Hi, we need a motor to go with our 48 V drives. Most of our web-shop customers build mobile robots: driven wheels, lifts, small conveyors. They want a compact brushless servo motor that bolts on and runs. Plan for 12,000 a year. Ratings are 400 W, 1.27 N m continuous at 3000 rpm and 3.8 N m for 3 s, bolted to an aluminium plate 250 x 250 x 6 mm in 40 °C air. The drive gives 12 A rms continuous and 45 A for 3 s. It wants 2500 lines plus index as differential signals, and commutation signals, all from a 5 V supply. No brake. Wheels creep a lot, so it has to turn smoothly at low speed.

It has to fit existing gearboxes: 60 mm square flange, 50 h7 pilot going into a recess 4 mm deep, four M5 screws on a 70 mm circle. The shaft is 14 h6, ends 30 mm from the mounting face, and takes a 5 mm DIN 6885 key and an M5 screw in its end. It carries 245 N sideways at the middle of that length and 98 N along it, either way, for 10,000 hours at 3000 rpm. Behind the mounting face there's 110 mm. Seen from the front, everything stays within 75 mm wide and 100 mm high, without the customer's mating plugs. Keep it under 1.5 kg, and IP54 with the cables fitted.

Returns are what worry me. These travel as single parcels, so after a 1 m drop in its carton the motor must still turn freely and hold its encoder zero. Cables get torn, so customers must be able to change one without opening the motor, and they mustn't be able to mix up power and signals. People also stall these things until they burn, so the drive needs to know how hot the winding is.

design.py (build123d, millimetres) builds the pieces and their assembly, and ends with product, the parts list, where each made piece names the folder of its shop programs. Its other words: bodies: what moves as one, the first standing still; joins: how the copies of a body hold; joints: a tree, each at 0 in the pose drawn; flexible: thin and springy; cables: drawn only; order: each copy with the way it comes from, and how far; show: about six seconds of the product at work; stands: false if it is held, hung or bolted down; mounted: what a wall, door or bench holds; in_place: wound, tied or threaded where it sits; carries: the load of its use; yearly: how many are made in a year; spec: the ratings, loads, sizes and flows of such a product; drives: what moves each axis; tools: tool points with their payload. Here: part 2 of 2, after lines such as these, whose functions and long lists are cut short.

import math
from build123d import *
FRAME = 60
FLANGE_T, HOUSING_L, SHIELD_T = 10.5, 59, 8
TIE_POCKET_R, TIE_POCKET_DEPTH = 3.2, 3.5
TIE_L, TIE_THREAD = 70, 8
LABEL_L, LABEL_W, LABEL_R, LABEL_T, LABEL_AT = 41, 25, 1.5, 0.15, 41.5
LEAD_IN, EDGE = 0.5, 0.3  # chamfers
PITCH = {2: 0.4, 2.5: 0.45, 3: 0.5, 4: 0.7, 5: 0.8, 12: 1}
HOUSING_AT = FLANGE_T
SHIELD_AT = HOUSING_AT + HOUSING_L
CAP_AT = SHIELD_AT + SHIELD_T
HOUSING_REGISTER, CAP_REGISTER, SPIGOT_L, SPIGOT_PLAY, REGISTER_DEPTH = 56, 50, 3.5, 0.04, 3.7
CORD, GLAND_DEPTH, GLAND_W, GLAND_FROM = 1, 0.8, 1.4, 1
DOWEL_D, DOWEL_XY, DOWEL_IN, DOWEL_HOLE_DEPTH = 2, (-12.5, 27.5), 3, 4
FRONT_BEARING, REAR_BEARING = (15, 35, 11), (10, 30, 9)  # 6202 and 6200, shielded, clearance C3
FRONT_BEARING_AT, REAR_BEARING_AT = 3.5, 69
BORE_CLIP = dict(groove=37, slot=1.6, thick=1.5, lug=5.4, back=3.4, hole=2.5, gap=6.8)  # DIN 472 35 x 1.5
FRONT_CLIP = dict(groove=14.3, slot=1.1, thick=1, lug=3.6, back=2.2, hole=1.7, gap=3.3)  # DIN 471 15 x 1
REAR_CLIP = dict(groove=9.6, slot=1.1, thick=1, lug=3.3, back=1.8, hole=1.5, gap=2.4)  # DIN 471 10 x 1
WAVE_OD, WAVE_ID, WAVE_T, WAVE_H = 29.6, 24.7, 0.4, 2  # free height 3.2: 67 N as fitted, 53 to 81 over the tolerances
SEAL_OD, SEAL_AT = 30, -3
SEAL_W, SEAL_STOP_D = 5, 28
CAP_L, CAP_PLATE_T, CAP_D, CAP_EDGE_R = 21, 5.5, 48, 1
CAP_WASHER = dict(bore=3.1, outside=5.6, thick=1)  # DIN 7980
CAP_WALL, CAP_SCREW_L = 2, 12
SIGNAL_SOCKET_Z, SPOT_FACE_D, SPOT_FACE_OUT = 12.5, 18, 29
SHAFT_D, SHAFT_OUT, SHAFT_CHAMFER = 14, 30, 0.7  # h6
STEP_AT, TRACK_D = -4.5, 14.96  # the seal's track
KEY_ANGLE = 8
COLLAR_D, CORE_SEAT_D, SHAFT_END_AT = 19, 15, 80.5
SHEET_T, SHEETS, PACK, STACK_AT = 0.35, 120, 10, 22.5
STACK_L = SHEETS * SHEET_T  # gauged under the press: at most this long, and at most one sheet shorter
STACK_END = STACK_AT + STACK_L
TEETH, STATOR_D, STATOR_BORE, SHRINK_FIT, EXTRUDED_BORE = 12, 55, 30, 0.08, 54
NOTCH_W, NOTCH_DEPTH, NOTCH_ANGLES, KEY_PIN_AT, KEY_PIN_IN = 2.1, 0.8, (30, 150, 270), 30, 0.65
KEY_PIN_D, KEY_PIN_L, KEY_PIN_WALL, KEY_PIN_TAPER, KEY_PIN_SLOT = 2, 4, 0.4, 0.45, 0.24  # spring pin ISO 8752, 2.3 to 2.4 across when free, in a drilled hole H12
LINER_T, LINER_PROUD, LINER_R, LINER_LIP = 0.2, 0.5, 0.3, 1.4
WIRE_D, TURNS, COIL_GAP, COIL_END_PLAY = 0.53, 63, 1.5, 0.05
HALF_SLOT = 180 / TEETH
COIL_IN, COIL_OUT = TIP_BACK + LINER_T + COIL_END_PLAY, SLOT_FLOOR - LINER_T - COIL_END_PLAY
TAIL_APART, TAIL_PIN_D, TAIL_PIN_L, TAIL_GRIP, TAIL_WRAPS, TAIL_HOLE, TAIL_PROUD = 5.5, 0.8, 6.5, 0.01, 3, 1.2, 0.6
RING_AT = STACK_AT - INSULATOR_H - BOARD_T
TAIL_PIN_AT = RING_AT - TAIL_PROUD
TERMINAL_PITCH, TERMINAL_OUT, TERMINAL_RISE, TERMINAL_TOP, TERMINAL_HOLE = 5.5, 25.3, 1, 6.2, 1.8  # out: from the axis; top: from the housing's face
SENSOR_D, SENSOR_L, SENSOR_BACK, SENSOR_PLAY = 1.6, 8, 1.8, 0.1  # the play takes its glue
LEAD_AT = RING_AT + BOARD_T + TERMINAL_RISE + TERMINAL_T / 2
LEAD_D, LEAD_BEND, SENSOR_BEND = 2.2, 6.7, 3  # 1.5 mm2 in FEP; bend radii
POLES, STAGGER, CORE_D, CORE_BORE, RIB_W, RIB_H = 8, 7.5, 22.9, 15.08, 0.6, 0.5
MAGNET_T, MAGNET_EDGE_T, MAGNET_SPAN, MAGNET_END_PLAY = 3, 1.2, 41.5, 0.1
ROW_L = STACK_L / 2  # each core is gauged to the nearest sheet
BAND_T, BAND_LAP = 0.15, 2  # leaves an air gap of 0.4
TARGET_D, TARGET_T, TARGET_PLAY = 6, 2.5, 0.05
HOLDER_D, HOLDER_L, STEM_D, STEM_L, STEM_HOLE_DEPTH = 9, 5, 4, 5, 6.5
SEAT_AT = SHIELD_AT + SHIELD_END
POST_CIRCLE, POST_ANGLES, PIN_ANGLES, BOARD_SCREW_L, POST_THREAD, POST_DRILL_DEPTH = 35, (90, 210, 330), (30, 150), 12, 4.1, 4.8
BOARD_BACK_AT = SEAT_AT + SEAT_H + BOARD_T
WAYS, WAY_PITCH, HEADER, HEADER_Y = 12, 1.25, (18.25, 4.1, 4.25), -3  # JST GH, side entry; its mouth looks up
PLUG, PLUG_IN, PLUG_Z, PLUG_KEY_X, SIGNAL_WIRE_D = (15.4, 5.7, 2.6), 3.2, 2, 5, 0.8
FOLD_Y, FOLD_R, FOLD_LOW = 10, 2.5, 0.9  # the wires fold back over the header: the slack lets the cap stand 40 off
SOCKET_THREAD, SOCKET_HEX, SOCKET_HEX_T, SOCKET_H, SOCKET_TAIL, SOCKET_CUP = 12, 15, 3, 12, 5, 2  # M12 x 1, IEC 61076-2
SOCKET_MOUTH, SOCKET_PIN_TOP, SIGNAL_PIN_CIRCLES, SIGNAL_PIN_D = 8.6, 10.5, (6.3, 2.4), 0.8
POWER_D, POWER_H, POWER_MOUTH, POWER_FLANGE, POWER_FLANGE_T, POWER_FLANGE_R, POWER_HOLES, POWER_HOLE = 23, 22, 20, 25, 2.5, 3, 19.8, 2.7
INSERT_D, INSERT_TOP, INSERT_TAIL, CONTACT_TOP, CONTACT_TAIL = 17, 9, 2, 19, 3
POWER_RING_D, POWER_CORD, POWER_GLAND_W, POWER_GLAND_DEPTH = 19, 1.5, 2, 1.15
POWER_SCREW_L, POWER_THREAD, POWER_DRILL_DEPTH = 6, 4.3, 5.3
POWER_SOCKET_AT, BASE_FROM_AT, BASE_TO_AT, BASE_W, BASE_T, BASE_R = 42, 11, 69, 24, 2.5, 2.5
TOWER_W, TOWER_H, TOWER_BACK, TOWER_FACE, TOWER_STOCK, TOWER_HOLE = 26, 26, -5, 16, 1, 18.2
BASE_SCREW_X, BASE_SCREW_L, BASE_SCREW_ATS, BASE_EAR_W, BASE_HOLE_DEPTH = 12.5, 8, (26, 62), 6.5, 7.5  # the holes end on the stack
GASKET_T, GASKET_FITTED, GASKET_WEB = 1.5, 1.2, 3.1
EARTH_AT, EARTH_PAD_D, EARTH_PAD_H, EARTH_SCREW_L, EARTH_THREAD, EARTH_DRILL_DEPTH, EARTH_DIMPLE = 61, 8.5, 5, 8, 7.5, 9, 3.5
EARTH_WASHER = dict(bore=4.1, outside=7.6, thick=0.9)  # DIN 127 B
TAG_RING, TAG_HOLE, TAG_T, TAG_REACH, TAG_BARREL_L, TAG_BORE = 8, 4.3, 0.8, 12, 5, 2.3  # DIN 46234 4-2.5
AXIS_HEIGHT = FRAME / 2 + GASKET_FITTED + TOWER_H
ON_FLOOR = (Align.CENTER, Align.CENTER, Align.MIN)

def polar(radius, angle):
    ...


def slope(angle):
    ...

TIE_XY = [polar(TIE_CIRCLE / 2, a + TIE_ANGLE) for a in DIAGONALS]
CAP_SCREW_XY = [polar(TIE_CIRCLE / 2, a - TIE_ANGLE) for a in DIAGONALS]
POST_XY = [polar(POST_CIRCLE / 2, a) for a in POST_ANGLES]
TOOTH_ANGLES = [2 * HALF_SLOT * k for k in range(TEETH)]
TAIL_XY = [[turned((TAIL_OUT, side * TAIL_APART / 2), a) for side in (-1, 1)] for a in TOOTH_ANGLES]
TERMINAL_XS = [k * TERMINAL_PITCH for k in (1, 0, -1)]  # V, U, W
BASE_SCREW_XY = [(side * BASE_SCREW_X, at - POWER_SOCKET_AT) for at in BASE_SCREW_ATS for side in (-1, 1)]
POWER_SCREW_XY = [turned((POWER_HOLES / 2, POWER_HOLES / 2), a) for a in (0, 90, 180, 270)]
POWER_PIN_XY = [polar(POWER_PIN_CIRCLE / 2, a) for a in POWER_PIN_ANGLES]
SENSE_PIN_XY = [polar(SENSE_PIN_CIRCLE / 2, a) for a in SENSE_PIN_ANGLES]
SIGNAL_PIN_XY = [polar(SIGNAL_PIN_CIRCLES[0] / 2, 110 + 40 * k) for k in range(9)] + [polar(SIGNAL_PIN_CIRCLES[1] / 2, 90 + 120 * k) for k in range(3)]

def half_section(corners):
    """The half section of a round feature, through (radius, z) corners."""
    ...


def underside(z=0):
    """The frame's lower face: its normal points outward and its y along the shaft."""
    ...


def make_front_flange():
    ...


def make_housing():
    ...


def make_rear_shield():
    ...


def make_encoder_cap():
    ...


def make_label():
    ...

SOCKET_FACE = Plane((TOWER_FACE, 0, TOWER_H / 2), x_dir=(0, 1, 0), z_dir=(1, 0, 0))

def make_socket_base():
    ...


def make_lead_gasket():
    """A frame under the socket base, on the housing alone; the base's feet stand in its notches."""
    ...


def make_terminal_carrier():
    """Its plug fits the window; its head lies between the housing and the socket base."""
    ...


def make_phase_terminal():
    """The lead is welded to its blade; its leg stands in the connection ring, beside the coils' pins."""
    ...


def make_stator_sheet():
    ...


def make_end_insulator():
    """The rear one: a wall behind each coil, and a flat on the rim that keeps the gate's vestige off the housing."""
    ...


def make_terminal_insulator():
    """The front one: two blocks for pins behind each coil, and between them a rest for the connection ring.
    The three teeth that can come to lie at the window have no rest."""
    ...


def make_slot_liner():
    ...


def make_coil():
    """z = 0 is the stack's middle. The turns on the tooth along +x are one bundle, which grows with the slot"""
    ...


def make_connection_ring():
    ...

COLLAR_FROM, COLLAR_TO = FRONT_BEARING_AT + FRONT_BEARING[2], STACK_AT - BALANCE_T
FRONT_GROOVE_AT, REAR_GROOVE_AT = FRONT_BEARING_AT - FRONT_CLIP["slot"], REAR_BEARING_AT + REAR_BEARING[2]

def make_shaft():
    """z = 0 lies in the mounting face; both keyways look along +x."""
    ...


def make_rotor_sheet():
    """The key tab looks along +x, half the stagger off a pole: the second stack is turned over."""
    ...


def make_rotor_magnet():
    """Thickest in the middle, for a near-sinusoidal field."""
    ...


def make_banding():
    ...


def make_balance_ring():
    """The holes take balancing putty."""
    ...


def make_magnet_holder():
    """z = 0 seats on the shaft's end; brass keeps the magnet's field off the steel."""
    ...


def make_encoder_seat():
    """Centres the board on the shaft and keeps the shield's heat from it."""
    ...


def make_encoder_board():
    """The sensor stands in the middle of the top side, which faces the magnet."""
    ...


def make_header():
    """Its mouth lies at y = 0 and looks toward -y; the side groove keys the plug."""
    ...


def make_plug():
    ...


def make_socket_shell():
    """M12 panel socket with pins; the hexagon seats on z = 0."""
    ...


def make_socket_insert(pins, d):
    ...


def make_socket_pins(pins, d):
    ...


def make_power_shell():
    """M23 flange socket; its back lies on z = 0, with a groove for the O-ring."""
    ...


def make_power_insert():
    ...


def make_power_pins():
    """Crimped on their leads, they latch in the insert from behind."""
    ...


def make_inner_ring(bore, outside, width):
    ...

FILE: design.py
def make_outer_ring(bore, outside, width):
    inner, rim = bore / 2 + 0.16 * (outside - bore) + 0.05, outside / 2 - 0.16 * (outside - bore)
    with BuildPart() as ring:
        revolve(half_section([(inner, EDGE), (rim, EDGE), (rim, 0), (outside / 2, 0), (outside / 2, width), (rim, width), (rim, width - EDGE), (inner, width - EDGE)]))
        with Locations((0, 0, width / 2)):
            Torus((bore + outside) / 4, 0.13 * (outside - bore))
    return ring.part


def make_shaft_seal():
    """The open side with the garter spring lies on z = 0 and faces the gearbox."""
    r, rim = TRACK_D / 2, SEAL_OD / 2
    with BuildPart() as seal:
        revolve(half_section([
            (rim - 1.6, 0, 0.3), (rim, 0, 0.3), (rim, SEAL_W, 0.5), (r + 1, SEAL_W), (r + 1, SEAL_W - 1.5), (r, 1.2), (r + 0.5, 0.3),
            (r + 2.9, 0.3, 0.3), (r + 2.9, 0.9), (r + 2.2, 1), (r + 2.2, SEAL_W - 1.3, 0.6), (rim - 1.6, SEAL_W - 1.3, 0.6)]))
        with Locations((0, 0, 1.5)):
            Torus(r + 2.55, 0.6)
    return seal.part


def make_o_ring(outside, cord=CORD):
    with BuildPart() as ring:
        Torus((outside - cord) / 2, cord / 2)
    return ring.part


def make_bore_clip(groove, slot, thick, lug, back, hole, gap):
    r = groove / 2
    with BuildPart() as clip:
        with BuildSketch():
            Circle(r)
            with Locations((0, -0.2 * back)):
                Circle(r - 0.8 * back, mode=Mode.SUBTRACT)
            with Locations((0, -r)):
                RectangleRounded(gap + 4 * hole, 2 * lug, hole / 2)
            Circle(r, mode=Mode.INTERSECT)
            Rectangle(gap, groove, align=(Align.CENTER, Align.MAX), mode=Mode.SUBTRACT)
            with Locations(*[(side * (gap / 2 + hole), lug - r - 0.8 * hole) for side in (-1, 1)]):
                Circle(hole / 2, mode=Mode.SUBTRACT)
        extrude(amount=thick)
    return clip.part


def make_shaft_clip(groove, slot, thick, lug, back, hole, gap):
    r, across = groove / 2, gap / 2 + hole
    with BuildPart() as clip:
        with BuildSketch():
            with Locations((0, 0.2 * back)):
                Circle(r + 0.8 * back)
            Rectangle(gap + 4 * hole, r + lug, align=(Align.CENTER, Align.MAX))
            Circle(r + lug, mode=Mode.INTERSECT)
            Circle(r, mode=Mode.SUBTRACT)
            Rectangle(gap, groove + lug, align=(Align.CENTER, Align.MAX), mode=Mode.SUBTRACT)
            with Locations(*[(side * across, -math.sqrt((r + lug - hole) ** 2 - across**2)) for side in (-1, 1)]):
                Circle(hole / 2, mode=Mode.SUBTRACT)
        extrude(amount=thick)
    return clip.part


def make_wave_washer():
    rise = (WAVE_H - WAVE_T) / 2
    rims = [Edge.make_spline([(*polar(d / 2, a), rise + rise * math.cos(math.radians(3 * a))) for a in range(0, 360, 10)], periodic=True) for d in (WAVE_ID, WAVE_OD)]
    with BuildPart() as washer:
        extrude(Face.make_surface_from_curves(*rims), amount=WAVE_T, dir=(0, 0, 1))
    return washer.part


def make_pan_screw(d, length):
    """ISO 7045, cross recess."""
    head, high = {2: (4, 1.6), 3: (5.6, 2.4), 4: (8, 3.1)}[d]
    with BuildPart() as screw:
        revolve(half_section([(0, -length), (0.38 * d, -length), (d / 2, 0.12 * d - length), (d / 2, 0), (head / 2, 0), (head / 2, high, 0.55 * high), (0, high)]))
        with BuildSketch(Plane.XY.offset(high)):
            Rectangle(0.5 * head, 0.13 * head)
            Rectangle(0.13 * head, 0.5 * head)
        extrude(amount=-0.55 * high, mode=Mode.SUBTRACT)
    return screw.part


def make_socket_screw(d, length, head=4.5, key=2):
    """ISO 4762."""
    with BuildPart() as screw:
        revolve(half_section([(0, -length), (0.38 * d, -length), (d / 2, 0.12 * d - length), (d / 2, 0), (head / 2, 0), (head / 2, d, 0.1 * d), (0, d)]))
        with BuildSketch(Plane.XY.offset(d)):
            RegularPolygon(key / 2, 6, major_radius=False)
        extrude(amount=-0.55 * d, mode=Mode.SUBTRACT)
    return screw.part


def make_round(d, length):
    """A pin, a disc magnet or the temperature sensor."""
    with BuildPart() as pin:
        Cylinder(d / 2, length, align=ON_FLOOR)
        chamfer(pin.edges().filter_by(GeomType.CIRCLE), 0.2)
    return pin.part


def make_key_pin():
    """Slotted spring pin, as fitted; the slot looks along +x, in the line of the load."""
    with BuildPart() as pin:
        Cylinder(KEY_PIN_D / 2, KEY_PIN_L, align=ON_FLOOR)
        chamfer(pin.edges().filter_by(GeomType.CIRCLE), KEY_PIN_TAPER, KEY_PIN_WALL / 2)
        Hole(KEY_PIN_D / 2 - KEY_PIN_WALL)
        Box(KEY_PIN_D, KEY_PIN_SLOT, KEY_PIN_L, align=(Align.MIN, Align.CENTER, Align.MIN), mode=Mode.SUBTRACT)
    return pin.part


def make_spring_washer(bore, outside, thick):
    """Pressed flat."""
    with BuildPart() as washer:
        Cylinder(outside / 2, thick, align=ON_FLOOR)
        Hole(bore / 2)
        with Locations(Location((outside / 2, 0, thick / 2), (30, 0, 0))):
            Box(outside / 2, 0.25, 4 * thick, mode=Mode.SUBTRACT)
    return washer.part


def make_earth_tag():
    """A crimp ring terminal; the lead leaves along +x."""
    barrel = TAG_BORE / 2 + TAG_T
    with BuildPart() as tag:
        with BuildSketch():
            Circle(TAG_RING / 2)
            Rectangle(TAG_REACH - TAG_BARREL_L + TAG_T, 2 * barrel - TAG_T, align=(Align.MIN, Align.CENTER))
            Circle(TAG_HOLE / 2, mode=Mode.SUBTRACT)
        extrude(amount=TAG_T)
        with BuildSketch(Plane.YZ.offset(TAG_REACH)):
            with Locations((0, barrel + 0.05)):
                Circle(barrel)
                Circle(TAG_BORE / 2, mode=Mode.SUBTRACT)
        extrude(amount=-TAG_BARREL_L)
    return tag.part


# ---------------------------------------------------------------- assembly

MOTOR = Location(Plane((0, 0, AXIS_HEIGHT), x_dir=(0, 1, 0), z_dir=(1, 0, 0)))
OVER = Rot(0, 180, 0)  # turned over, +y still up
ORING_Z = GLAND_FROM + GLAND_W / 2
POWER_SEAT = underside(POWER_SOCKET_AT).offset(GASKET_FITTED).location * SOCKET_FACE.location
EARTH_SEAT = underside(EARTH_AT).offset(GASKET_FITTED + EARTH_PAD_H).location * OVER
SIGNAL_SEAT = underside(CAP_AT + SIGNAL_SOCKET_Z).offset(SPOT_FACE_OUT - FRAME / 2).location


def at(z, x=0, y=0):
    return MOTOR * Pos(x, y, z)


def on_rotor(z, angle=0):
    return at(z) * Rot(0, 0, KEY_ANGLE + angle)


def below(z, out=0, x=0):
    return MOTOR * underside(z).location * Pos(x, 0, out)


if __name__ == "__main__":
    stator_sheet, rotor_sheet, rotor_magnet = make_stator_sheet(), make_rotor_sheet(), make_rotor_magnet()
    liner, coil, balance_ring = make_slot_liner(), make_coil(), make_balance_ring()
    terminal_pin, terminal, cap_washer = make_round(TAIL_PIN_D, TAIL_PIN_L), make_phase_terminal(), make_spring_washer(**CAP_WASHER)
    tie_screw, cap_screw, board_screw = make_pan_screw(3, TIE_L), make_pan_screw(3, CAP_SCREW_L), make_pan_screw(2, BOARD_SCREW_L)
    base_screw, socket_screw, housing_o_ring = make_socket_screw(2.5, BASE_SCREW_L), make_socket_screw(2.5, POWER_SCREW_L), make_o_ring(HOUSING_REGISTER)
    assembly = Compound(children=[
        at(0) * make_front_flange(),  # Front flange-1
        at(HOUSING_AT) * make_housing(),  # Housing-1
        at(SHIELD_AT) * make_rear_shield(),  # Rear shield-1
        at(CAP_AT) * make_encoder_cap(),  # Encoder cap-1
        at(LABEL_AT, 0, FRAME / 2) * Rot(-90, 0, 0) * make_label(),  # Label-1
        *[at(CAP_AT - TIE_POCKET_DEPTH, x, y) * tie_screw for x, y in TIE_XY],  # Tie screw
        *[at(CAP_AT + CAP_PLATE_T, x, y) * cap_washer for x, y in CAP_SCREW_XY],  # Cap washer
        *[at(CAP_AT + CAP_PLATE_T + CAP_WASHER["thick"], x, y) * cap_screw for x, y in CAP_SCREW_XY],  # Cap screw
        at(HOUSING_AT - DOWEL_IN, *DOWEL_XY) * make_round(DOWEL_D, 2 * DOWEL_IN),  # Front dowel-1
        at(SHIELD_AT - DOWEL_IN, *DOWEL_XY) * make_round(DOWEL_D, SHIELD_T + 2 * DOWEL_IN),  # Rear dowel-1
        *[at(z) * housing_o_ring for z in (HOUSING_AT + ORING_Z, SHIELD_AT - ORING_Z)],  # Housing O-ring
        at(CAP_AT + ORING_Z) * make_o_ring(CAP_REGISTER),  # Cap O-ring-1
        at(SEAL_AT) * make_shaft_seal(),  # Shaft seal-1
        at(FRONT_BEARING_AT) * make_outer_ring(*FRONT_BEARING),  # Front bearing outer ring-1
        at(FRONT_BEARING_AT) * make_inner_ring(*FRONT_BEARING),  # Front bearing inner ring-1
        at(COLLAR_FROM) * make_bore_clip(**BORE_CLIP),  # Bore circlip-1
        at(REAR_BEARING_AT) * make_outer_ring(*REAR_BEARING),  # Rear bearing outer ring-1
        at(REAR_BEARING_AT) * make_inner_ring(*REAR_BEARING),  # Rear bearing inner ring-1
        at(REAR_GROOVE_AT) * make_wave_washer(),  # Wave washer-1
        *[at(STACK_AT + k * SHEET_T) * stator_sheet for k in range(SHEETS)],  # Stator sheet
        below(KEY_PIN_AT, (STATOR_D - FRAME) / 2 - KEY_PIN_IN) * make_key_pin(),  # Stator key pin-1
        at(STACK_END) * make_end_insulator(),  # End insulator-1
        at(STACK_AT) * OVER * make_terminal_insulator(),  # Terminal insulator-1
        *[at(TAIL_PIN_AT, x, y) * terminal_pin for pair in TAIL_XY for x, y in pair],  # Terminal pin
        *[at(STACK_AT - LINER_PROUD) * Rot(0, 0, a + HALF_SLOT) * liner for a in TOOTH_ANGLES],  # Slot liner
        *[at(STACK_AT + STACK_L / 2) * Rot(0, 0, a) * coil for a in TOOTH_ANGLES],  # Coil
        at(RING_AT) * make_connection_ring(),  # Connection ring-1
        on_rotor(0) * make_shaft(),  # Shaft-1
        on_rotor(FRONT_BEARING_AT - FRONT_CLIP["thick"]) * make_shaft_clip(**FRONT_CLIP),  # Front circlip-1
        on_rotor(REAR_GROOVE_AT) * make_shaft_clip(**REAR_CLIP),  # Rear circlip-1
        *[on_rotor(STACK_AT + k * SHEET_T) * rotor_sheet for k in range(SHEETS // 2)],  # Rotor sheet
        *[on_rotor(STACK_AT + (k + 1) * SHEET_T) * Rot(180, 0, 0) * rotor_sheet for k in range(SHEETS // 2, SHEETS)],  # Rotor sheet
        *[on_rotor(STACK_AT + row * ROW_L + MAGNET_END_PLAY, (0.5 - row) * STAGGER + k * 360 / POLES) * rotor_magnet for row in (0, 1) for k in range(POLES)],  # Rotor magnet
        *[on_rotor(z) * balance_ring for z in (COLLAR_TO, STACK_END)],  # Balance ring
        on_rotor(STACK_AT - BAND_LAP) * make_banding(),  # Banding-1
        on_rotor(SHAFT_END_AT) * make_magnet_holder(),  # Magnet holder-1
        on_rotor(SHAFT_END_AT + HOLDER_L - TARGET_T) * make_round(TARGET_D, TARGET_T),  # Encoder magnet-1
        at(SEAT_AT) * make_encoder_seat(),  # Encoder seat-1
        at(BOARD_BACK_AT) * OVER * make_encoder_board(),  # Encoder board-1
        *[at(BOARD_BACK_AT, x, y) * board_screw for x, y in POST_XY],  # Board screw
        at(BOARD_BACK_AT, 0, HEADER_Y) * Rot(0, 0, 180) * make_header(),  # Encoder header-1
        at(BOARD_BACK_AT, 0, HEADER_Y) * Rot(0, 0, 180) * make_plug(),  # Encoder plug-1
        MOTOR * SIGNAL_SEAT * make_socket_shell(),  # Signal socket shell-1
        MOTOR * SIGNAL_SEAT * make_socket_insert(SIGNAL_PIN_XY, SIGNAL_PIN_D),  # Signal socket insert-1
        MOTOR * SIGNAL_SEAT * make_socket_pins(SIGNAL_PIN_XY, SIGNAL_PIN_D),  # Signal socket pins-1
        below(LEAD_AT) * make_terminal_carrier(),  # Terminal carrier-1
        *[below(LEAD_AT, 0, x) * terminal for x in TERMINAL_XS],  # Phase terminal
        below(LEAD_AT + SENSOR_BACK, COIL_OUT - FRAME / 2) * make_round(SENSOR_D, SENSOR_L),  # Temperature sensor-1
        below(POWER_SOCKET_AT) * make_lead_gasket(),  # Lead gasket-1
        below(POWER_SOCKET_AT, GASKET_FITTED) * make_socket_base(),  # Socket base-1
        *[below(POWER_SOCKET_AT + z, GASKET_FITTED + BASE_T, x) * base_screw for x, z in BASE_SCREW_XY],  # Base screw
        MOTOR * EARTH_SEAT * Rot(0, 0, -90) * make_earth_tag(),  # Earth tag-1
        MOTOR * EARTH_SEAT * Pos(0, 0, TAG_T) * make_spring_washer(**EARTH_WASHER),  # Earth washer-1
        MOTOR * EARTH_SEAT * Pos(0, 0, TAG_T + EARTH_WASHER["thick"]) * make_pan_screw(4, EARTH_SCREW_L),  # Earth screw-1
        MOTOR * POWER_SEAT * Pos(0, 0, POWER_GLAND_DEPTH / 2) * make_o_ring(POWER_RING_D + 2 * POWER_CORD, POWER_CORD),  # Socket O-ring-1
        MOTOR * POWER_SEAT * make_power_shell(),  # Power socket shell-1
        MOTOR * POWER_SEAT * make_power_insert(),  # Power socket insert-1
        MOTOR * POWER_SEAT * make_power_pins(),  # Power socket pins-1
        *[MOTOR * POWER_SEAT * Pos(x, y, POWER_FLANGE_T) * socket_screw for x, y in POWER_SCREW_XY],  # Socket screw
    ])


# ---------------------------------------------------------------- product

def point(x, y, z):
    """From the motor's coordinates to the product's."""
    return [z, x, y + AXIS_HEIGHT]


def copies(name, count, first=1):
    return [f"{name}-{k}" for k in range(first, first + count)]


def one_by_one(names, way, travel):
    return [{"put": [name], "from": way, "travel": travel} for name in names]


def stacked(name, sheets):
    """The sheets are counted into packs, and the packs laid on each other; the last takes more or fewer, to bring the stack to its gauged length."""
    def pile(group, parts):
        return {"group": group, "steps": [{"put": parts[:1]}, *one_by_one(parts[1:], REAR, 1)]}

    packs = [pile(f"{name}, pack {k // PACK + 1}", sheets[k:k + PACK]) for k in range(0, len(sheets), PACK)]
    return [*packs, pile(name, [f"@{pack['group']}" for pack in packs])]


def with_washer(name, k, way):
    """The screw and its spring washer are fed as one."""
    return {"group": f"{name} screw {k}", "steps": [{"put": [f"{name} screw-{k}"]}, {"put": [f"{name} washer-{k}"], "from": way, "travel": CAP_SCREW_L + 1}]}


def wire(d, colour, *stations):
    """A lead through (x, y, z, heading) stations in the motor's coordinates."""
    return {"d": d, "finish": f"{colour} plastic", "through": [["frame", point(x, y, z), [w, u, v]] for x, y, z, (u, v, w) in stations]}


def base_lead(d, colour, radius, *corners):
    """A lead in the socket base, bent to that radius at (across, from the mounting face, below the housing) corners."""
    corners = [Vector(x, -FRAME / 2 - out, z) for x, z, out in corners]
    ways = [(b - a).normalized() for a, b in zip(corners, corners[1:])]
    stations = [(corners[0], ways[0])]
    for corner, before, after in zip(corners[1:], ways, ways[1:]):
        reach = radius * slope(before.get_angle(after) / 2)
        stations += [(corner - before * reach, before), (corner + after * reach, after)]
    stations.append((corners[-1], ways[-1]))
    return wire(d, colour, *[(*place, tuple(way)) for place, way in stations])


def contact(pin, x=TOWER_FACE - CONTACT_TAIL):
    """The crimped end of a contact of the power socket, or a place in line with it."""
    return x, POWER_SOCKET_AT + pin[0], GASKET_FITTED + TOWER_H / 2 + pin[1]


def phase_lead(colour, x, pin):
    """From a terminal's blade along the duct to its contact."""
    return base_lead(LEAD_D, colour, LEAD_BEND, (x, LEAD_AT, TERMINAL_TOP), (x, LEAD_AT, TERMINAL_TOP + LEAD_BEND + LEAD_IN), contact(pin, x), contact(pin))


def sensor_wire(x, pin):
    start = (x, LEAD_AT + SENSOR_BACK, COIL_OUT + SENSOR_L - FRAME / 2)
    return base_lead(SIGNAL_WIRE_D, "white", SENSOR_BEND, start, (*start[:2], start[2] + 2 * SENSOR_BEND), contact(pin, x), contact(pin))


def earth_lead(pin):
    """From the tag's barrel to the earth contact."""
    barrel = GASKET_FITTED + EARTH_PAD_H - TAG_T - TAG_BORE / 2
    return base_lead(LEAD_D, "green", LEAD_BEND, (0, EARTH_AT - TAG_REACH + TAG_BARREL_L / 2, barrel), (0, contact(pin)[1], barrel),
                     contact(pin, TOWER_FACE - 2 * CONTACT_TAIL), contact(pin))


def signal_wire(colour, way, pin):
    """Up out of the plug, back over the header and down to a pin's solder cup. The board lies turned over, so the header's pin 1 is at +x."""
    x, low, up, down = ((WAYS - 1) / 2 - way) * WAY_PITCH, BOARD_BACK_AT + FOLD_LOW, (0, 1, 0), (0, -1, 0)
    return wire(SIGNAL_WIRE_D, colour, (x, HEADER_Y - PLUG_IN + PLUG[1], BOARD_BACK_AT + PLUG_Z, up), (x, FOLD_Y, low, up),
                (x, FOLD_Y + FOLD_R, low + FOLD_R, (0, 0, 1)), (x, FOLD_Y, low + 2 * FOLD_R, down), (x, HEADER_Y - HEADER[1], low + 2 * FOLD_R, down),
                (pin[0], -SPOT_FACE_OUT + SOCKET_TAIL + SOCKET_CUP, CAP_AT + SIGNAL_SOCKET_Z + pin[1], down))


FRONT, REAR, UP, DOWN, FAR = [-1, 0, 0], [1, 0, 0], [0, 0, 1], [0, 0, -1], [0, 1, 0]
STATOR_SHEETS, ROTOR_SHEETS, MAGNETS = copies("Stator sheet", SHEETS), copies("Rotor sheet", SHEETS), copies("Rotor magnet", 2 * POLES)
CORES = {"front core": ROTOR_SHEETS[:SHEETS // 2], "rear core": ROTOR_SHEETS[SHEETS // 2:]}
COILS, LINERS, PINS, TERMINALS = copies("Coil", TEETH), copies("Slot liner", TEETH), copies("Terminal pin", 2 * TEETH), copies("Phase terminal", 3)
MAGNET_WAYS = [[0, *polar(1, KEY_ANGLE + (0.5 - row) * STAGGER + k * 360 / POLES)] for row in (0, 1) for k in range(POLES)]
SIGNAL_COLOURS = ("red", "black", "blue", "light blue", "green", "light green", "yellow", "orange", "brown", "grey", "white", "purple")
POWER_SOCKET = "flange socket M23 for servo motors, 3 power pins and earth, 630 V, 30 A continuous, and 4 signal pins, crimp contacts, IP67"
SIGNAL_SOCKET = "panel socket M12 A-coded, 12 pins, 30 V, 1.5 A, IP67, fixing thread M12 x 1 with its seal"
SOCKET_THREADS = [{"male": True, "d": SOCKET_THREAD, "pitch": PITCH[SOCKET_THREAD], "from": [0, 0, 0], "to": [0, 0, -SOCKET_TAIL]}]

product = {
    "name": "Brushless servo motor, 60 mm frame, 400 W, 48 V",
    "yearly": 12000,
    "pieces": {
        "Front flange": {"folder": "front_flange", "material": "aluminium A380", "finish": "aluminium"},
        "Housing": {"folder": "housing", "material": "aluminium 6063-T6", "finish": "black paint"},
        "Rear shield": {"folder": "rear_shield", "material": "aluminium A380", "finish": "aluminium"},
        "Encoder cap": {"folder": "encoder_cap", "material": "aluminium A380", "finish": "black paint"},
        "Label": {"folder": "label", "material": "PET", "finish": "white plastic"},
        "Socket base": {"folder": "socket_base", "material": "aluminium A380", "finish": "black paint"},
        "Lead gasket": {"folder": "lead_gasket", "material": "rubber NBR", "finish": "black rubber"},
        "Stator sheet": {"folder": "stator_sheet", "material": "electrical steel M270-35A", "finish": "steel"},
        "End insulator": {"folder": "end_insulator", "material": "PA6-GF30 V0", "finish": "black plastic"},
        "Terminal insulator": {"folder": "terminal_insulator", "material": "PA6-GF30 V0", "finish": "black plastic"},
        "Slot liner": {"folder": "slot_liner", "material": "PET", "finish": "white plastic", "flexible": True},
        "Terminal carrier": {"folder": "terminal_carrier", "material": "PA6-GF30 V0", "finish": "black plastic"},
        "Phase terminal": {"folder": "phase_terminal", "material": "copper", "finish": "tinned"},
        "Connection ring": {"folder": "connection_ring", "material": "FR4", "finish": "green"},
        "Shaft": {"folder": "shaft", "material": "steel C45", "finish": "polished steel"},
        "Rotor sheet": {"folder": "rotor_sheet", "material": "electrical steel M270-35A", "finish": "steel"},
        "Balance ring": {"folder": "balance_ring", "material": "brass C360", "finish": "brass"},
        "Magnet holder": {"folder": "magnet_holder", "material": "brass C360", "finish": "brass"},
        "Encoder seat": {"folder": "encoder_seat", "material": "PBT-GF30 V0", "finish": "black plastic"},
        "Encoder board": {"folder": "encoder_board", "material": "FR4", "finish": "green"},
        "Coil": {"bought": f"enamelled copper winding wire {WIRE_D}, solderable, class H, {TURNS} turns", "material": "copper", "finish": "copper", "grams": 13},
        "Terminal pin": {"bought": "coil former pin 0.8 x 6.5 with a knurled shank, tinned", "material": "phosphor bronze, tinned", "finish": "tinned", "grams": 0.03},
        "Temperature sensor": {"bought": "winding temperature sensor Pt1000, insulated, 1.6 x 8, two leads, 200 C", "material": "ceramic", "finish": "white plastic", "grams": 0.1},
        "Rotor magnet": {"bought": "neodymium arc magnet N42UH, 9 x 3 x 20.8", "material": "neodymium", "finish": "nickel", "grams": 3.5},
        "Banding": {"bought": "glass fibre banding tape with epoxy, 0.15", "material": "glass fibre", "finish": "#c9c08a plastic", "grams": 1.2},
        "Encoder magnet": {"bought": "MAGNET 6x2.5"},  # grade N35SH, magnetised across its diameter
        "Front bearing outer ring": {"bought": "BEARING 6202"},
        "Front bearing inner ring": {"bought": "BEARING 6202"},
        "Rear bearing outer ring": {"bought": "BEARING 6200"},
        "Rear bearing inner ring": {"bought": "BEARING 6200"},
        "Shaft seal": {"bought": "rotary shaft seal 15 x 30 x 5, type A, nbr", "material": "rubber", "finish": "black rubber", "grams": 5.5},
        "Bore circlip": {"bought": "bore circlip DIN 472 35 x 1.5, groove 37 x 1.6", "material": "spring steel", "finish": "blackened spring steel", "grams": 3.3, "flexible": True},
        "Front circlip": {"bought": "shaft circlip DIN 471 15 x 1, groove 14.3 x 1.1", "material": "spring steel", "finish": "blackened spring steel", "grams": 0.7, "flexible": True},
        "Rear circlip": {"bought": "shaft circlip DIN 471 10 x 1, groove 9.6 x 1.1", "material": "spring steel", "finish": "blackened spring steel", "grams": 0.4, "flexible": True},
        "Wave washer": {"bought": "wave spring washer for bearing 6200, 29.6 x 24.7 x 0.4, 67 N", "material": "spring steel", "finish": "bright steel", "grams": 0.66, "flexible": True},
        "Housing O-ring": {"bought": "ORING 54x1"},
        "Cap O-ring": {"bought": "ORING 48x1"},
        "Socket O-ring": {"bought": "ORING 19x1.5"},
        "Tie screw": {"bought": "long pan head machine screw M3 x 70, cross recess, 8.8", "material": "steel", "finish": "zinc steel", "grams": 4.2,
                      "threads": [{"male": True, "d": 3, "pitch": PITCH[3], "from": [0, 0, 0], "to": [0, 0, -TIE_L]}]},
        "Cap screw": {"bought": "ISO7045 M3x12", "finish": "zinc steel"},
        "Cap washer": {"bought": "spring lock washer M3, DIN 7980, square section, 3.1 x 5.6 x 1", "material": "zinc steel", "finish": "zinc steel", "grams": 0.1},
        "Board screw": {"bought": "ISO7045 M2x12"},
        "Earth screw": {"bought": "ISO7045 M4x8"},
        "Earth washer": {"bought": "spring lock washer M4, DIN 127 B, 4.1 x 7.6 x 0.9", "material": "zinc steel", "finish": "zinc steel", "grams": 0.19},
        "Socket screw": {"bought": "ISO4762 M2.5x6"},
        "Base screw": {"bought": "ISO4762 M2.5x8"},
        "Front dowel": {"bought": "ISO2338 2x6"},
        "Rear dowel": {"bought": "ISO2338 2x14"},
        "Stator key pin": {"bought": "slotted spring pin ISO 8752 2 x 4, heavy duty, 2.82 kN", "material": "spring steel", "finish": "oiled spring steel", "grams": 0.06, "flexible": True},
        "Earth tag": {"bought": "uninsulated crimp ring terminal DIN 46234 4-2.5, M4, 1 to 2.5 mm2", "material": "copper, tinned", "finish": "tinned", "grams": 0.7},
        "Encoder header": {"bought": "header JST GH SM12B-GHS-TB, 12 pins, 50 V, 1 A", "material": "pa9t", "finish": "ivory plastic", "grams": 0.4},
        "Encoder plug": {"bought": "latching plug JST GHR-12V-S, 12 contacts, 50 V, 1 A", "material": "pbt", "finish": "white plastic", "grams": 0.3},
        "Power socket shell": {"bought": POWER_SOCKET, "material": "zinc, nickel plated", "finish": "nickel", "grams": 23},
        "Power socket insert": {"bought": POWER_SOCKET, "material": "pa66", "finish": "black plastic", "grams": 3},
        "Power socket pins": {"bought": POWER_SOCKET, "material": "brass, gold plated", "finish": "gold", "grams": 3},
        "Signal socket shell": {"bought": SIGNAL_SOCKET, "material": "brass, nickel plated", "finish": "nickel", "grams": 10, "threads": SOCKET_THREADS},
        "Signal socket insert": {"bought": SIGNAL_SOCKET, "material": "pa66", "finish": "black plastic", "grams": 0.6},
        "Signal socket pins": {"bought": SIGNAL_SOCKET, "material": "brass, gold plated", "finish": "gold", "grams": 0.9},
    },
    "bodies": {
        "frame": ["Front flange-1"],
        "rotor": ["Shaft-1", *ROTOR_SHEETS, *MAGNETS, *copies("Balance ring", 2), "Banding-1", "Magnet holder-1", "Encoder magnet-1",
                  "Front bearing inner ring-1", "Rear bearing inner ring-1", "Front circlip-1", "Rear circlip-1"],
    },
    "joins": [
        # The screws, but for the earth screw, go in with threadlocker, which also seals them; it isn't listed
        # The sheets' bonding varnish makes stacks of them
        *[[a, b, "glue"] for stack in (STATOR_SHEETS, *CORES.values()) for a, b in zip(stack, stack[1:])],
        # The housing is heated to 150 C and shrunk on the stack
        *[[sheet, "Housing-1", "press"] for sheet in STATOR_SHEETS],
        # Retaining compound takes up the play of bore and key tab, so that the cores reverse without backlash
        *[[sheet, "Shaft-1", "glue"] for sheet in ROTOR_SHEETS],
        # The winding is varnished
        *[[coil, liner, "glue"] for coil, liner in zip(COILS, LINERS)],
        *[[pin, other, how] for k, pin in enumerate(PINS) for other, how in (("Terminal insulator-1", "press"), (COILS[k // 2], "solder"), ("Connection ring-1", "solder"))],
        *[[terminal, other, how] for terminal in TERMINALS for other, how in (("Terminal carrier-1", "press"), ("Connection ring-1", "solder"))],
        # Heat-conducting epoxy, class F, in the hole and on the sensor's tip; it sets after the base is screwed on, with the tip on a coil
        ["Temperature sensor-1", "Terminal carrier-1", "glue"],
        # The magnets are glued to the cores as well, between their ribs
        *[[magnet, "Banding-1", "glue"] for magnet in MAGNETS],
        # The balance rings are slid on hot and shrink
        *[[ring, other, how] for ring in copies("Balance ring", 2) for other, how in (("Shaft-1", "press"), ("Banding-1", "glue"))],
        ["Magnet holder-1", "Shaft-1", "glue"],
        ["Encoder magnet-1", "Magnet holder-1", "glue"],
        ["Front bearing inner ring-1", "Shaft-1", "press"],
        ["Rear bearing inner ring-1", "Shaft-1", "press"],
        ["Front bearing outer ring-1", "Front flange-1", "press"],
        ["Shaft seal-1", "Front flange-1", "press"],
        ["Front dowel-1", "Front flange-1", "press"],
        ["Rear dowel-1", "Rear shield-1", "press"],
        ["Stator key pin-1", "Housing-1", "press"],  # driven against a gauge in the bore
        ["Encoder header-1", "Encoder board-1", "solder"],
        ["Encoder plug-1", "Encoder header-1", "press"],  # its contacts grip and its latch catches
        # Each socket comes as one unit
        *[[f"{socket} socket insert-1", f"{socket} socket {part}-1", "press"] for socket in ("Power", "Signal") for part in ("shell", "pins")],
        ["Label-1", "Housing-1", "glue"],
    ],
    "joints": [{"name": "shaft", "type": "hinge", "on": "frame", "moves": "rotor", "at": point(0, 0, 0), "axis": REAR}],

    # Four coils in parallel a phase, in star: 8.0 V per 1000 rpm and 0.26 ohm between leads at 20 C. With the magnets at 100 C: 7.5 V and 0.121 N m
    #   an ampere, so 1.27 N m take 10.5 A (10.8 with the drag of seal and iron) and 3.8 N m take 37 A.
    # Rated torque holds to 3000 rpm, where it needs 27 of the 34 V rms that 48 V give; without load they reach 4200 cold and 4500 warm.
    # On the rating plate (aluminium, 250 x 250 x 6, in air of 40 C) 61 W in the copper and 12 W of drag bring the frame to 95 C and the winding to 116 C
    "drives": [{"joint": "shaft", "by": ["Coil-1", "Rotor magnet-1"], "rated": 1.27, "peak": 3.8, "speed": 3000 * 6, "brake": False}],
    "tools": [{"on": "Shaft-1", "at": point(0, 0, -SHAFT_OUT / 2), "payload_kg": 25}],  # the radial load that the shaft may carry
    "carries": [{"on": ["Shaft-1"], "newtons": 245}],
    # Power: 48 V from the external drive's three half bridges, 10.8 A rated and up to 37 A for 3 s. M23 socket (30 A continuous; a peak warms its contacts
    #   by some 10 K), leads U, V and W of 1.5 mm2 (10 K), welded to the phase terminals, connection ring, pins, coils, star plane.
    # Earth: the green lead, 1.5 mm2, from the socket to a crimped ring terminal under an M4 screw of its own, on a faced boss of the socket base.
    # Winding temperature: two white wires from the sensor to the power socket; the drive cuts the current at 130 C.
    #   The sensor feels one coil only, so the drive also limits the current at standstill to 7.6 A.
    # Encoder: 5 V, 0.15 A from the drive. Signal socket, twelve wires, plug, board: 5 V, 0 V, A, B and Z as RS-422 pairs,
    #   U, V and W for commutation, and the input that starts the sensor's calibration.
    # Fuse, current limit and stop circuit are the drive's: its stop cuts all three phases. There is no brake and no fan.
    "cables": [
        *[phase_lead(*lead) for lead in zip(("red", "yellow", "blue"), TERMINAL_XS, POWER_PIN_XY)],
        earth_lead(POWER_PIN_XY[3]),
        *[sensor_wire(side * SIGNAL_WIRE_D / 2, pin) for side, pin in zip((-1, 1), SENSE_PIN_XY)],
        *[signal_wire(colour, way, pin) for way, (colour, pin) in enumerate(zip(SIGNAL_COLOURS, sorted(SIGNAL_PIN_XY, reverse=True)))],
    ],
    "order": [
        *stacked("stator stack", STATOR_SHEETS),
        {"group": "stator", "steps": [
            {"put": ["@stator stack"]},
            {"put": LINERS, "from": REAR, "travel": 45},
            {"put": ["End insulator-1"], "from": REAR, "travel": 5},
            {"put": ["Terminal insulator-1"], "from": FRONT, "travel": 5},
            {"put": PINS, "from": FRONT, "travel": 7},
            {"put": COILS, "in_place": "wound"}]},
        # The leads are cut to length, crimped to their contacts and welded to the terminals on the bench
        {"group": "lead-through", "steps": [
            {"put": ["Terminal carrier-1"]},
            {"put": TERMINALS, "from": UP, "travel": 10},
            {"put": ["Temperature sensor-1"], "from": DOWN, "travel": 9}]},
        with_washer("Earth", 1, DOWN),
        # The contacts go in at the open floor and out at the tower, and latch in the socket's keyed insert.
        # Then tag and carrier go to their seats, and every lead is held at both ends
        {"group": "base", "steps": [
            {"put": ["Socket base-1"]},
            {"put": ["Socket O-ring-1"], "from": FAR, "travel": 3},
            {"put": ["Power socket shell-1", "Power socket insert-1", "Power socket pins-1"], "from": FAR, "travel": 6},
            {"put": copies("Socket screw", 4), "from": FAR, "travel": 28},
            *one_by_one(["Earth tag-1", "@Earth screw 1", "@lead-through"], UP, 16)]},
        # The ring comes down on the pins and the terminals together, and all are soldered from the open front
        {"group": "wound housing", "steps": [
            {"put": ["Housing-1"]},
            {"put": ["Stator key pin-1"], "from": DOWN, "travel": 6},
            {"put": ["@stator"], "from": FRONT, "travel": 62},
            *one_by_one(["Lead gasket-1", "@base"], DOWN, 8),
            {"put": copies("Base screw", 4), "from": DOWN, "travel": 32},
            {"put": ["Connection ring-1"], "from": FRONT, "travel": 8}]},
        *[group for name, sheets in CORES.items() for group in stacked(name, sheets)],
        {"group": "rotor", "steps": [
            {"put": ["Shaft-1"]},
            *one_by_one(["Balance ring-1", "@front core", "@rear core"], REAR, 62),
            *[{"put": [magnet], "from": way, "travel": 5} for magnet, way in zip(MAGNETS, MAGNET_WAYS)],
            {"put": ["Balance ring-2"], "from": REAR, "travel": 20},
            {"put": ["Banding-1"], "in_place": "wound"},
            # The rear bearing is pressed on by its inner ring while the bare shaft stands on the anvil
            {"put": ["Rear bearing outer ring-1", "Rear bearing inner ring-1"], "from": REAR, "travel": 14},
            {"put": ["Rear circlip-1"], "from": REAR, "travel": 5}]},
        {"group": "shield", "steps": [
            {"put": ["Rear shield-1"]},
            {"put": ["Rear dowel-1"], "from": REAR, "travel": 18},
            {"put": ["Housing O-ring-2"], "from": FRONT, "travel": 6},
            {"put": ["Cap O-ring-1"], "from": REAR, "travel": 6}]},
        {"group": "board", "steps": [
            {"put": ["Encoder board-1"]},
            {"put": ["Encoder header-1"], "from": REAR, "travel": 5}]},
        {"group": "cap", "steps": [
            {"put": ["Encoder cap-1"]},
            {"put": ["Signal socket shell-1", "Signal socket insert-1", "Signal socket pins-1"], "from": DOWN, "travel": 10}]},
        *[with_washer("Cap", k, FRONT) for k in range(1, 5)],
        {"put": ["Front flange-1"]},
        {"put": ["Front bearing outer ring-1", "Front bearing inner ring-1"], "from": REAR, "travel": 16},
        *one_by_one(["Bore circlip-1", "Front dowel-1", "Housing O-ring-1"], REAR, 12),
        {"put": ["@wound housing"], "from": REAR, "travel": 12},
        # The rear bearing can't pass the stator's bore, so the rotor goes in from behind, in a guide.
        # The ram bears on the shaft's end, and a sleeve through the seal's bore backs the front bearing's inner ring
        {"put": ["@rotor"], "from": REAR, "travel": 102},
        {"put": ["Front circlip-1"], "from": FRONT, "travel": 36},
        *one_by_one(["Magnet holder-1", "Encoder magnet-1"], REAR, 8),
        *one_by_one(["Wave washer-1", "@shield"], REAR, 22),
        {"put": copies("Tie screw", 4), "from": REAR, "travel": 82},
        {"put": ["Shaft seal-1"], "from": FRONT, "travel": 34},
        *one_by_one(["Encoder seat-1", "@board"], REAR, 8),
        {"put": copies("Board screw", 3), "from": REAR, "travel": 18},
        {"put": ["Encoder plug-1"], "path": [[0, 0, 5], [8, 0, 0]]},
        # Line count, pole pairs and zero are set on the board's pads while the cap still stands off
        {"put": ["@cap"], "from": REAR, "travel": 20},
        *one_by_one([f"@Cap screw {k}" for k in range(1, 5)], REAR, 30),
        {"put": ["Label-1"], "from": UP, "travel": 5},
    ],
    "show": [
        {"move": {"shaft": 90}, "seconds": 0.7},
        {"move": {"shaft": 180}, "seconds": 0.7},
        {"move": {"shaft": 270}, "seconds": 0.7},
        {"move": {"shaft": 1080}, "seconds": 2, "steady": True},
        {"move": {"shaft": 0}, "seconds": 2},
    ],
    "stands": False,
    "mounted": ["Front flange-1"],
    "spec": {
        "grams": 1350,
        "size": [SHAFT_OUT + CAP_AT + CAP_L, FRAME / 2 + TOWER_FACE + POWER_H, None],
        "mates": [["Front flange-1", "PCD 70"]],
        "volts": 48,
        "watts": 400,
        "ip": 54,
        "loads": [{"on": "Shaft-1", "newtons": 98, "way": REAR, "at": point(0, 0, -SHAFT_OUT)}, {"joint": "shaft", "newton_metres": 3.8}],
    },
}
